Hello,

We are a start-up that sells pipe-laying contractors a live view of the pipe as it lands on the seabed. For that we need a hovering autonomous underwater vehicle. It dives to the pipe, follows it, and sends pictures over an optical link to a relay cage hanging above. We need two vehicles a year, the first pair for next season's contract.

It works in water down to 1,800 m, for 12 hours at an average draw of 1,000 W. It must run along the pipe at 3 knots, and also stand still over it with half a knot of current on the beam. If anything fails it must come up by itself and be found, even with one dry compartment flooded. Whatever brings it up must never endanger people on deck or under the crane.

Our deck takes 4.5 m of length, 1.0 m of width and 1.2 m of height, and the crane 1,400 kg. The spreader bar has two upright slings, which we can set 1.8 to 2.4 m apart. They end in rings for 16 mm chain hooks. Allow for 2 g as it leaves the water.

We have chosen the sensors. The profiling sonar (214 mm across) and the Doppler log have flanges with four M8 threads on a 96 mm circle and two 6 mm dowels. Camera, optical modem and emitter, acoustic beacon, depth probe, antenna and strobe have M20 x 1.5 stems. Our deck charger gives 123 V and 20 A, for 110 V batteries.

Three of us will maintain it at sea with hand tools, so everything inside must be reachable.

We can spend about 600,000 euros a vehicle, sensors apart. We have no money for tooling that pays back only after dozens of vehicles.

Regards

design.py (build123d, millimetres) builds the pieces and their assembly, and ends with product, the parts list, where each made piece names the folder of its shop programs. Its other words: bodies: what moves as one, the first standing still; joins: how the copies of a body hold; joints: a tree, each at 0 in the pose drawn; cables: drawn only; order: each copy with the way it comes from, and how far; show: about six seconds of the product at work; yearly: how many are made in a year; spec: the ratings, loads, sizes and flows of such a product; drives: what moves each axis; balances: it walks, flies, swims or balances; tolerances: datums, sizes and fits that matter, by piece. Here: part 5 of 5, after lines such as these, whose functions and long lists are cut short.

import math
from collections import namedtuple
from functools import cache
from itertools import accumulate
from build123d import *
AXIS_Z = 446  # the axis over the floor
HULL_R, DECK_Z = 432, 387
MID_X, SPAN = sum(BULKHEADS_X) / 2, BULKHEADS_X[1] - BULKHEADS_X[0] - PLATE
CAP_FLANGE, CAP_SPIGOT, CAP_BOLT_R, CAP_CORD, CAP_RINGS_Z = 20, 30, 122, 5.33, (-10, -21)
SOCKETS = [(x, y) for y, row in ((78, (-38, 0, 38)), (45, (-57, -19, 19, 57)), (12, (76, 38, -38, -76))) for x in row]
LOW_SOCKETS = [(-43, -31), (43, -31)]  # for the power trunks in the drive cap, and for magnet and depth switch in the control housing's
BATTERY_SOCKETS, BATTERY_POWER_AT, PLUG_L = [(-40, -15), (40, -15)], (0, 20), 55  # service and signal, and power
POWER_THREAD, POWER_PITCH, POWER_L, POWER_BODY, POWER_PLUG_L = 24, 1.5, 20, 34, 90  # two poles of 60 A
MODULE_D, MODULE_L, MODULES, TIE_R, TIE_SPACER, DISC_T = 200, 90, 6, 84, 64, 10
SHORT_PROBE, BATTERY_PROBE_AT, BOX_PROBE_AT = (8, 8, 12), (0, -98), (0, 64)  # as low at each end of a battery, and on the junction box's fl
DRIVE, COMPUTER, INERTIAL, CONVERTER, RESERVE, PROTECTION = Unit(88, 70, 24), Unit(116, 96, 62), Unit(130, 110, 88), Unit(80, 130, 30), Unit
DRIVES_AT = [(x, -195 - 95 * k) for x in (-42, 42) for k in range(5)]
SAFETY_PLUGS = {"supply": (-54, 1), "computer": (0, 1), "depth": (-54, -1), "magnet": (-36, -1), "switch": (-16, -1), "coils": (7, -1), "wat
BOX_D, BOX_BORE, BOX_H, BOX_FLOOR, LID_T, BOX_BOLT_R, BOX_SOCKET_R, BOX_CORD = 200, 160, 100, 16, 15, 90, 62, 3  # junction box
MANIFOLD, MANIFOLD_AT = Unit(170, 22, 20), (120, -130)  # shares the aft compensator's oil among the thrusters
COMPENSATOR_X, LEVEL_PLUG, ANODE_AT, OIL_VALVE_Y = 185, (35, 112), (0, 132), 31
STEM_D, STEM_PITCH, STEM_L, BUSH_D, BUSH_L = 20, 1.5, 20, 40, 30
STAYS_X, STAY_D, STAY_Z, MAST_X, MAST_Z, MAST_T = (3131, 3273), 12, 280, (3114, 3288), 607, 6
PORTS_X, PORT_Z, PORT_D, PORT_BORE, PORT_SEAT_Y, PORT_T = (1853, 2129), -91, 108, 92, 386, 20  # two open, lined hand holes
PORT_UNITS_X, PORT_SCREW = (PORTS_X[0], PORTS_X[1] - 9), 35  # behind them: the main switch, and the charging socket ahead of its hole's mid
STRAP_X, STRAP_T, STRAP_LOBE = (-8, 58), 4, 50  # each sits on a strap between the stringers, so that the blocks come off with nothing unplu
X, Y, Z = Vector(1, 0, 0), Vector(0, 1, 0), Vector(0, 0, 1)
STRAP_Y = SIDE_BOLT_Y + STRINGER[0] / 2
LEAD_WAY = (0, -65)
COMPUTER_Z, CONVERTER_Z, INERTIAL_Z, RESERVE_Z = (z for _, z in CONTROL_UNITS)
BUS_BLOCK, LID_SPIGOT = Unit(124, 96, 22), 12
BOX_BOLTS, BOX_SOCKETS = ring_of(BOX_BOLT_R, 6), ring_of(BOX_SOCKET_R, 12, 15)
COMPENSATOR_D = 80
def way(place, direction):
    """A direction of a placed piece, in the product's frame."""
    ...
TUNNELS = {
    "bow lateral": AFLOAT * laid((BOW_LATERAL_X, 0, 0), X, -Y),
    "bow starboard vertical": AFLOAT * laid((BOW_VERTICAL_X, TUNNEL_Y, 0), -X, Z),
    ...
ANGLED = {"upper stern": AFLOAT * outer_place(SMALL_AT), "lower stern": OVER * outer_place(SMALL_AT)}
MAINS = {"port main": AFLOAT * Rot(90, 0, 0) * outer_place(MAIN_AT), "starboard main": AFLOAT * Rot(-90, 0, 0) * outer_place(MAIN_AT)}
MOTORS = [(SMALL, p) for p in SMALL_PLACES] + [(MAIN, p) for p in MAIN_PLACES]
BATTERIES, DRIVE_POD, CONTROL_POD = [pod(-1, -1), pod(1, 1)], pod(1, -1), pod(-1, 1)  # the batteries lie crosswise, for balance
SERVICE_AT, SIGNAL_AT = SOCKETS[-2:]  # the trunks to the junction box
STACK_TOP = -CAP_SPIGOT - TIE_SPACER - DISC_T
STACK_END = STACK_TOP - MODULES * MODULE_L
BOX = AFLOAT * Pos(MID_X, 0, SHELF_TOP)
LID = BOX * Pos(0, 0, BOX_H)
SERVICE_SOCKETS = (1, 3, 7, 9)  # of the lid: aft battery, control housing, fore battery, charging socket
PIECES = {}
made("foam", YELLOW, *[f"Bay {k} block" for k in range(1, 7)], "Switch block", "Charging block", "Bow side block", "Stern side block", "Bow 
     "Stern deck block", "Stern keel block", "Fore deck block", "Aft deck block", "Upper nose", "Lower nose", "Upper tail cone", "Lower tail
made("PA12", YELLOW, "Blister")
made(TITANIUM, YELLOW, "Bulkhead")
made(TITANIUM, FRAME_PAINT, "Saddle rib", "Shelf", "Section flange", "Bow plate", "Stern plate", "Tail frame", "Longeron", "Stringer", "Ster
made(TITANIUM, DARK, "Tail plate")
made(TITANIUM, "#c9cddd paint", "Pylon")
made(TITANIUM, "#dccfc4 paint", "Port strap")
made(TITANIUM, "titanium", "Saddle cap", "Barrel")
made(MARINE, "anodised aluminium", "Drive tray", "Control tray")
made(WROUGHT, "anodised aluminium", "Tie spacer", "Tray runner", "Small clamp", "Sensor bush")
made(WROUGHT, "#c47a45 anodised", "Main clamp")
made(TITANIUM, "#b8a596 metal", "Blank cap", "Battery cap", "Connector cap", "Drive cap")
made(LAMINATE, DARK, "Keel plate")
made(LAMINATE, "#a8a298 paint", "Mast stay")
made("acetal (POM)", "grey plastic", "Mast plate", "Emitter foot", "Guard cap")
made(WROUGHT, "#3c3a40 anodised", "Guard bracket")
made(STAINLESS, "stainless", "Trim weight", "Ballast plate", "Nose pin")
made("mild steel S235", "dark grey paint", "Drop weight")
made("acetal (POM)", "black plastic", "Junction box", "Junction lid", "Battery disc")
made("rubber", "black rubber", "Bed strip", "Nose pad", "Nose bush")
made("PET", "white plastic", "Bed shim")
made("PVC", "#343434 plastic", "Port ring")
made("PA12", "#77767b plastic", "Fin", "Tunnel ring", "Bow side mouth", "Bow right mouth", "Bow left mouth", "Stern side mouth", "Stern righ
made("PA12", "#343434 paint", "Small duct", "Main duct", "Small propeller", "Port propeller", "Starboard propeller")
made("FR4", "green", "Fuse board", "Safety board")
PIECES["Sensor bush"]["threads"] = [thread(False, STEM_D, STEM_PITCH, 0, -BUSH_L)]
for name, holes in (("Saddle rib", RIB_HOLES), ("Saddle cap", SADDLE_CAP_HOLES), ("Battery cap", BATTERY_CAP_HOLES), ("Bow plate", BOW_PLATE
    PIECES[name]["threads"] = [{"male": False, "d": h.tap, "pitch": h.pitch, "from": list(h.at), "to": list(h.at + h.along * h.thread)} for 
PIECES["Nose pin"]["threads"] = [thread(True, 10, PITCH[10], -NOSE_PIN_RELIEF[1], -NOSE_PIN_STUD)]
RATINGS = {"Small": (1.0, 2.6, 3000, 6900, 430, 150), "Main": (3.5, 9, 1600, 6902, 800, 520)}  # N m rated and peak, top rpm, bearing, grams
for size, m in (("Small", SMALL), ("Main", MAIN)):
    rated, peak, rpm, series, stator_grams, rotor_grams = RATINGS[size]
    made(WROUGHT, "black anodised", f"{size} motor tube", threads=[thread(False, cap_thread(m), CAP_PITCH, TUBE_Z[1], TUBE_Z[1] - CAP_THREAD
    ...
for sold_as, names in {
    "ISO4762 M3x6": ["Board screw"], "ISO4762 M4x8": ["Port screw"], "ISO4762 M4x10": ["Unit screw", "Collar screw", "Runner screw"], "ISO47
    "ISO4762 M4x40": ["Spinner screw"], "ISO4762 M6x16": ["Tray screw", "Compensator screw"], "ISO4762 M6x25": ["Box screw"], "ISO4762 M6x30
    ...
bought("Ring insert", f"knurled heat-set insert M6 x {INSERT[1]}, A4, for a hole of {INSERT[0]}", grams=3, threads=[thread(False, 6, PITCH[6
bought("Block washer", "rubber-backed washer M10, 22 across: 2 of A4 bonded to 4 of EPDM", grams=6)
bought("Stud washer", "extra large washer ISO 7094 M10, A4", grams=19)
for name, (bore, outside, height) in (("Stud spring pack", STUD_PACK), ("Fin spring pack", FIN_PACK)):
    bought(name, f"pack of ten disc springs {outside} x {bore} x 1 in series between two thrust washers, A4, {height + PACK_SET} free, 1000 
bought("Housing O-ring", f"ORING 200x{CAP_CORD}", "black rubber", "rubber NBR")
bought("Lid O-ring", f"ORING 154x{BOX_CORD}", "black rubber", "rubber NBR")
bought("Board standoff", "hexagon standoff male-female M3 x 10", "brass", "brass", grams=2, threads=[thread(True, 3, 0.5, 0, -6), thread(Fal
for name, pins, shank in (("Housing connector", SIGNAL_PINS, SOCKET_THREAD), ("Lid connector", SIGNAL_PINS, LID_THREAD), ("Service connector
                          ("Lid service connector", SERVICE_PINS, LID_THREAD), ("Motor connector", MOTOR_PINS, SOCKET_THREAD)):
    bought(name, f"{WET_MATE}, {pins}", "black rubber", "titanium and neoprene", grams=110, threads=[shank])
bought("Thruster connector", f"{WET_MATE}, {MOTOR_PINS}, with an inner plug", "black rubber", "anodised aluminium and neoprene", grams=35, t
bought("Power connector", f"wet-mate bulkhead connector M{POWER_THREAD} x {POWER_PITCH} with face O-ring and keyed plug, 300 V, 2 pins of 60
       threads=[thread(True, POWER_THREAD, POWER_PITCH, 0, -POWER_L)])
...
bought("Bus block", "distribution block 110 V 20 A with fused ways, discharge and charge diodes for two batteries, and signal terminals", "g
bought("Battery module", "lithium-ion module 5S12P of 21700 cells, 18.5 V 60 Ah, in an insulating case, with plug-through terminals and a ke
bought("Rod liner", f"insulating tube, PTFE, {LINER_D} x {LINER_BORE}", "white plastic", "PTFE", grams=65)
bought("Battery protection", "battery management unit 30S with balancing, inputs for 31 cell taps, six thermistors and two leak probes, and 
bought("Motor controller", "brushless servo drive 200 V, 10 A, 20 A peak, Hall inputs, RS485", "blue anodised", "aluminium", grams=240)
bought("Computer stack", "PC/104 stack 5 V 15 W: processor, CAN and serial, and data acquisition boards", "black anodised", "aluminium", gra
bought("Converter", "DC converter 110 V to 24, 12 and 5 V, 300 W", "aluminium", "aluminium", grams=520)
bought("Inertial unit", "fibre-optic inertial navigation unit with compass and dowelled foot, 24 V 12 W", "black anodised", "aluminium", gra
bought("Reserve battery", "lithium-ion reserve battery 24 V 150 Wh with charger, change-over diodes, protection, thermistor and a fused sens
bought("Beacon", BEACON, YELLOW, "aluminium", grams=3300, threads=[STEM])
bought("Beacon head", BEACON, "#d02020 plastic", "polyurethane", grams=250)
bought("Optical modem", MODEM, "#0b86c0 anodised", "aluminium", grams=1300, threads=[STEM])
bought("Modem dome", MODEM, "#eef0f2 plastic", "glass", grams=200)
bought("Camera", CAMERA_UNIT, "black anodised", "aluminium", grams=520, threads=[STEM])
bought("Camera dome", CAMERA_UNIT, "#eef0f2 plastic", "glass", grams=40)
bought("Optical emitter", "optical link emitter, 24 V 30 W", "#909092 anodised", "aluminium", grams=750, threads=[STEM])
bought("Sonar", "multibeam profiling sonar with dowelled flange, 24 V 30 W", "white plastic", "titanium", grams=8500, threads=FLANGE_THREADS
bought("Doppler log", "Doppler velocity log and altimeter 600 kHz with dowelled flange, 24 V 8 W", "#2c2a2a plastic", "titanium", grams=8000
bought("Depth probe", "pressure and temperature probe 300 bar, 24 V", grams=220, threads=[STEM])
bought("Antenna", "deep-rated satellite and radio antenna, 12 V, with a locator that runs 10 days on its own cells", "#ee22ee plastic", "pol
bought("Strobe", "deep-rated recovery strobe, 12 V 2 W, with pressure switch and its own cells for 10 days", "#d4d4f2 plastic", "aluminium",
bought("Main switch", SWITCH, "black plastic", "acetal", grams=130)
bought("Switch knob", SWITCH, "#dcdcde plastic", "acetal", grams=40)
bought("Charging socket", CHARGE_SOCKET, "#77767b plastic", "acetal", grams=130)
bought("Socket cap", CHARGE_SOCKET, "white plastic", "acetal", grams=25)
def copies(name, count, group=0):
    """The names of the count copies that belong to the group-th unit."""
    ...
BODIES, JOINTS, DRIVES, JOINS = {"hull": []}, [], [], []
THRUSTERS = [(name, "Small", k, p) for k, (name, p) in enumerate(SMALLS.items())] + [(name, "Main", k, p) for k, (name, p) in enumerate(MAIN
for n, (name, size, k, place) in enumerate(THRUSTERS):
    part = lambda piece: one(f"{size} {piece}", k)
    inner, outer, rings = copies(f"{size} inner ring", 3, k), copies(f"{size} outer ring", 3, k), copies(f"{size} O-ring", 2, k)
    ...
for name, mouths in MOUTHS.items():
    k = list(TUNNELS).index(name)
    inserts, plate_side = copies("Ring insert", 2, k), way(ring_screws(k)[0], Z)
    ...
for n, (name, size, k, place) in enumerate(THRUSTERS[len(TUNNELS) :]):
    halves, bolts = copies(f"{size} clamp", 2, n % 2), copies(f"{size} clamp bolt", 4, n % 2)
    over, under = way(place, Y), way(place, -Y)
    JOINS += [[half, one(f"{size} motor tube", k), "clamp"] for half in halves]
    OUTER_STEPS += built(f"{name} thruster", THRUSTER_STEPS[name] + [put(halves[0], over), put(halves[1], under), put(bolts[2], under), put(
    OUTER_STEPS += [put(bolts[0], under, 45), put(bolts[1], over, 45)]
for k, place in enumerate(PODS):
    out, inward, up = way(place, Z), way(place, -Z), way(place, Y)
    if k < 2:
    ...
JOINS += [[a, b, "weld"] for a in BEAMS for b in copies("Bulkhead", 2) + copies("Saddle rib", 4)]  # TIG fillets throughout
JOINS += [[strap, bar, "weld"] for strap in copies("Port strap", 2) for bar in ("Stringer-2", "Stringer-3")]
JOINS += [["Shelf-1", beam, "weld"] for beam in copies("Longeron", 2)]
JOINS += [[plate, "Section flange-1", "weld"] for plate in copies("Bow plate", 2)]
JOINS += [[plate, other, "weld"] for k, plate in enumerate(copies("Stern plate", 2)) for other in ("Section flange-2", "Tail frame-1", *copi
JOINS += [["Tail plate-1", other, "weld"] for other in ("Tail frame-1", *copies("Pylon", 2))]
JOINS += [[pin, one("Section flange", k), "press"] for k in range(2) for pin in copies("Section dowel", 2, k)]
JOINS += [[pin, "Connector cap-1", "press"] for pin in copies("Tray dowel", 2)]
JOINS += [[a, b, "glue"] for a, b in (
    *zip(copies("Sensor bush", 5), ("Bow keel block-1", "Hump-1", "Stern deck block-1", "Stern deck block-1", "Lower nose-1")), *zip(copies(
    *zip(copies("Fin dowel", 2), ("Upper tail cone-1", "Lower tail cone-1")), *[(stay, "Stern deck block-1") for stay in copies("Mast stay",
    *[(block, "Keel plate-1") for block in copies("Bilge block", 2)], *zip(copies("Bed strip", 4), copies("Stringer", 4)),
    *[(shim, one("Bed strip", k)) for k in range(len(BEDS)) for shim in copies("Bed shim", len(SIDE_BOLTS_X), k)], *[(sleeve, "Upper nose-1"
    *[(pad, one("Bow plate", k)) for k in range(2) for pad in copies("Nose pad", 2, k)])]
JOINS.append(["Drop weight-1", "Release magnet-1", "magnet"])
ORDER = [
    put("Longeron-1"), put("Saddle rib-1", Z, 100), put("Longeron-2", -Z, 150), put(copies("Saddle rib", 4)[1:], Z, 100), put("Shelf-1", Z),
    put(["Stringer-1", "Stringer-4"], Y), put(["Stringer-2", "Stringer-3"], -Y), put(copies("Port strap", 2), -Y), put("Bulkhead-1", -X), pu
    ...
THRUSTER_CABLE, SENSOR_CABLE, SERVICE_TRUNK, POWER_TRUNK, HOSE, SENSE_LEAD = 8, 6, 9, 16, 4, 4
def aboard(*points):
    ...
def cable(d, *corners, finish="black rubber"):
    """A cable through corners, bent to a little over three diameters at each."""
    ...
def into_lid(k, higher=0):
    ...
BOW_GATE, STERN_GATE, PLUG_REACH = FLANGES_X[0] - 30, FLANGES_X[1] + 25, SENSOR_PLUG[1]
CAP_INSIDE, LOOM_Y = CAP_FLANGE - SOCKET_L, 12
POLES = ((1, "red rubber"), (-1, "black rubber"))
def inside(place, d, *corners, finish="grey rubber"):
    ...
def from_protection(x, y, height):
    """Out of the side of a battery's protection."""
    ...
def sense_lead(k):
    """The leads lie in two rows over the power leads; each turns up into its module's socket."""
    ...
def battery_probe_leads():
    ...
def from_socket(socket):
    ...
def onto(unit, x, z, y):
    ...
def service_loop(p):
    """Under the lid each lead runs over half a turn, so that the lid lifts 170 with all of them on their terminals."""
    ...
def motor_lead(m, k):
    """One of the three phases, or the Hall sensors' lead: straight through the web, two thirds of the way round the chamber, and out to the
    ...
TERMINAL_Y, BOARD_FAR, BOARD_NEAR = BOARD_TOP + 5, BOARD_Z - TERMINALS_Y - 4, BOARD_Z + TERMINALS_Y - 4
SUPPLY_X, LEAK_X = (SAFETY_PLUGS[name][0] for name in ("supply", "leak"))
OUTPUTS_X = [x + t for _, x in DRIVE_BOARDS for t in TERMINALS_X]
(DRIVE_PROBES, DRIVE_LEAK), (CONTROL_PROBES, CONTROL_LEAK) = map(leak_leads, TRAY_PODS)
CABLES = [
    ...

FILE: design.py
    *[cable(d, *aboard((x, STEM_L + PLUG_REACH - STRAP_Y - STRAP_T, PORT_Z), (x, -278, PORT_Z), (MID_X + dx, -200, -25)), *into_lid(k)) for d, x, dx, k in ((SENSOR_CABLE, PORT_UNITS_X[0], -20, 8), (SERVICE_TRUNK, PORT_UNITS_X[1], 60, 9))],
    inside(BOX, 8, (0, 0, BOX_H + LID_T + 25), (0, 0, BOX_H + 70), (-COMPENSATOR_X, 0, BOX_H + 70), (-COMPENSATOR_X, 0, COMPENSATOR_D + 16), finish="clear"),
    inside(BOX, 8, (COMPENSATOR_X, 0, COMPENSATOR_D + 16), (COMPENSATOR_X, 0, 128), (COMPENSATOR_X, MANIFOLD_AT[1], 128), (COMPENSATOR_X, MANIFOLD_AT[1], MANIFOLD.height), finish="clear"),
    *[inside(LID, 4, *service_loop(p)) for k, p in enumerate(BOX_SOCKETS) if k not in SERVICE_SOCKETS],
    *[inside(LID, 4, *service_loop(BOX_SOCKETS[k] * (1 + s * 2.1 / BOX_SOCKET_R)), finish=finish) for k in SERVICE_SOCKETS for s, finish in POLES],  # 2.5 mm2
    inside(BOX, 2, *[(0, y, BOX_FLOOR + z) for y, z in ((BOX_PROBE_AT[1], SHORT_PROBE[2]), (BOX_PROBE_AT[1], 19), (BUS_BLOCK.width / 2 - 1, 19))]),
    *[inside(p, 1.5, *motor_lead(m, k)) for m, p in MOTORS for k in range(4)],
    *[inside(p, 6, (x, y, CAP_INSIDE), (x, y, STACK_TOP + DISC_T + PROTECTION.height)) for p in BATTERIES for x, y in BATTERY_SOCKETS],
    *[inside(p, 6, *[(s * 3.6, BATTERY_POWER_AT[1], z) for z in (CAP_FLANGE - POWER_L, STACK_TOP + DISC_T + PROTECTION.height)], finish=finish) for p in BATTERIES for s, finish in POLES],
    *[inside(p, 6, *from_protection(x, LEAD_WAY[1] - 2, 36), (x, LEAD_WAY[1] - 2, z), (math.copysign(11, x), LEAD_WAY[1], z - 30), finish=finish)
      for p in BATTERIES for x, z, finish in ((5, STACK_TOP - 20, "red rubber"), (-5, STACK_END + 60, "black rubber"))],
    *[inside(p, SENSE_LEAD, *sense_lead(k)) for p in BATTERIES for k in range(MODULES)],
    *[inside(p, 2, *lead) for p in BATTERIES for lead in battery_probe_leads()],
    *[inside(DRIVE_POD, 5, *from_socket(socket), (socket[0] * 0.9, socket[1], BOARD_FAR), *onto(DRIVE, x - 15, z, LOOM_Y)) for socket, (x, z) in zip(SOCKETS, DRIVES_AT)],
    *[inside(DRIVE_POD, 3, *[(t + s * 2.54, y, w) for y, w in ((TERMINAL_Y, BOARD_FAR), (TERMINAL_Y, BOARD_FAR - 12), (-5, BOARD_FAR - 12))], *onto(DRIVE, x + 15 + s * 2.54, z, -5), finish=finish)
      for t, (x, z) in zip(OUTPUTS_X, DRIVES_AT) for s, finish in POLES],
    *[inside(DRIVE_POD, 6, (x - s * 3.6, y, CAP_FLANGE - POWER_L), (x - s * 3.6, y, BOARD_NEAR), finish=finish) for x, y in LOW_SOCKETS for s, finish in POLES],
    inside(DRIVE_POD, 3, *from_socket(SIGNAL_AT), (-70, 0, BOARD_FAR), *onto(DRIVE, -66, DRIVES_AT[0][1], 0)),  # RS485, from controller to controller
    *[inside(DRIVE_POD, 3, *reversed(onto(DRIVE, a[0], a[1] - 22, -8)), *onto(DRIVE, b[0], b[1] + 22, -8)) for a, b in [*zip(DRIVES_AT[:4], DRIVES_AT[1:5]), *zip(DRIVES_AT[5:], DRIVES_AT[6:]), (DRIVES_AT[4], DRIVES_AT[9])]],
    DRIVE_PROBES, inside(DRIVE_POD, 2, *DRIVE_LEAK, (LEAK_X + 4, -8, -CAP_SPIGOT - 10), (-55, -8, -CAP_SPIGOT - 10), *from_socket(SIGNAL_AT)[::-1]),

    CONTROL_PROBES, inside(CONTROL_POD, 2, *CONTROL_LEAK, (LEAK_X + 4, TERMINAL_Y, -CAP_SPIGOT - 10), (LEAK_X + 4, TERMINAL_Y, BOARD_NEAR)),
    *[inside(CONTROL_POD, 4, *from_socket(socket), (socket[0] * 0.55, 45, BOARD_FAR), *onto(COMPUTER, socket[0] * 0.55, COMPUTER_Z + socket[1] * 0.6 - 15, 45)) for socket in (*SOCKETS[:-2], SIGNAL_AT)],
    inside(CONTROL_POD, 5, *from_socket(SERVICE_AT), (-60, 10, BOARD_FAR), *onto(CONVERTER, -60, CONVERTER_Z + 12, 10), finish="red rubber"),
    *[inside(CONTROL_POD, 3, *from_socket(socket), (SAFETY_PLUGS[name][0], TERMINAL_Y, BOARD_NEAR))
      for socket, name in ((LOW_SOCKETS[0], "magnet"), (LOW_SOCKETS[1], "depth"), (SIGNAL_AT, "switch"), (SIGNAL_AT, "coils"), (SIGNAL_AT, "watch"), (SIGNAL_AT, "leak"))],
    *[inside(CONTROL_POD, 4, *reversed(onto(CONVERTER, x, CONVERTER_Z, y)), *onto(unit, x, z, y), finish="red rubber") for unit, x, z, y in ((COMPUTER, 0, COMPUTER_Z - 35, 36), (INERTIAL, -20, INERTIAL_Z, 60), (RESERVE, 20, RESERVE_Z, 60))],
    inside(CONTROL_POD, 4, *reversed(onto(INERTIAL, 0, INERTIAL_Z, 68)), *onto(COMPUTER, 20, COMPUTER_Z - 35, 68)),
    *[inside(CONTROL_POD, d, *reversed(onto(RESERVE, x, RESERVE_Z, 50)), (x, 50, BOARD_FAR - 12), (x, TERMINAL_Y, BOARD_FAR - 12), (x, TERMINAL_Y, BOARD_FAR), finish=finish)
      for d, x, finish in ((3, SUPPLY_X + 2, "red rubber"), (1.5, SUPPLY_X - 4, "yellow rubber"))],  # the standby supply, and the sense line from the cells
    inside(CONTROL_POD, 3, *reversed(onto(COMPUTER, 0, COMPUTER_Z + 38, 30)), (0, 30, BOARD_FAR - 12), (0, TERMINAL_Y, BOARD_FAR - 12), (0, TERMINAL_Y, BOARD_FAR)),
]

SIDEWAYS = [name for name in TUNNELS if "lateral" in name]
DOWN = {name: round(way(place, Z)[2]) for name, place in TUNNELS.items() if "vertical" in name}  # two of the four stand on their heads
AHEAD = {name: -1 if name == "starboard main" else 1 for name in (*ANGLED, *MAINS)}  # the mains turn against each other
product = {
    "name": "Hovering pipe-following AUV",
    "yearly": 2,
    "pieces": PIECES,
    "bodies": BODIES,
    "joins": JOINS,
    "joints": JOINTS,
    "drives": DRIVES,
    "cables": CABLES,
    "order": ORDER,
    "balances": True,
    "tolerances": {"together": [["Control tray", "Connector cap"]]},  # the tray is screwed to its cap, and both dowel holes are drilled and reamed through the pair
    "show": [
        {"move": {name: 720 * s for name, s in DOWN.items()}, "seconds": 1.5, "steady": True},
        {"move": {name: 1080 * s for name, s in AHEAD.items()}, "seconds": 2, "steady": True},
        {"move": {**{name: 1080 for name in SIDEWAYS}, **{name: 1800 * s for name, s in (DOWN | AHEAD).items()}}, "seconds": 2.5, "steady": True},
    ],
    "spec": {
        "grams": 1200000,
        "size": [4000, 2 * HULL_R, AXIS_Z + MAST_Z + MAST_T],
        "volts": 110, "watts": 1000, "run_hours": 12, "ip": 68,
        "loads": [
            *[{"on": name, "newtons": 12500, "way": list(Z)} for name in copies("Hook", 2)],  # half the vehicle at 2 g, on upright slings
            *[{"joint": name, "newton_metres": RATINGS[size][1]} for name, size, *_ in THRUSTERS],
        ],
    },
}
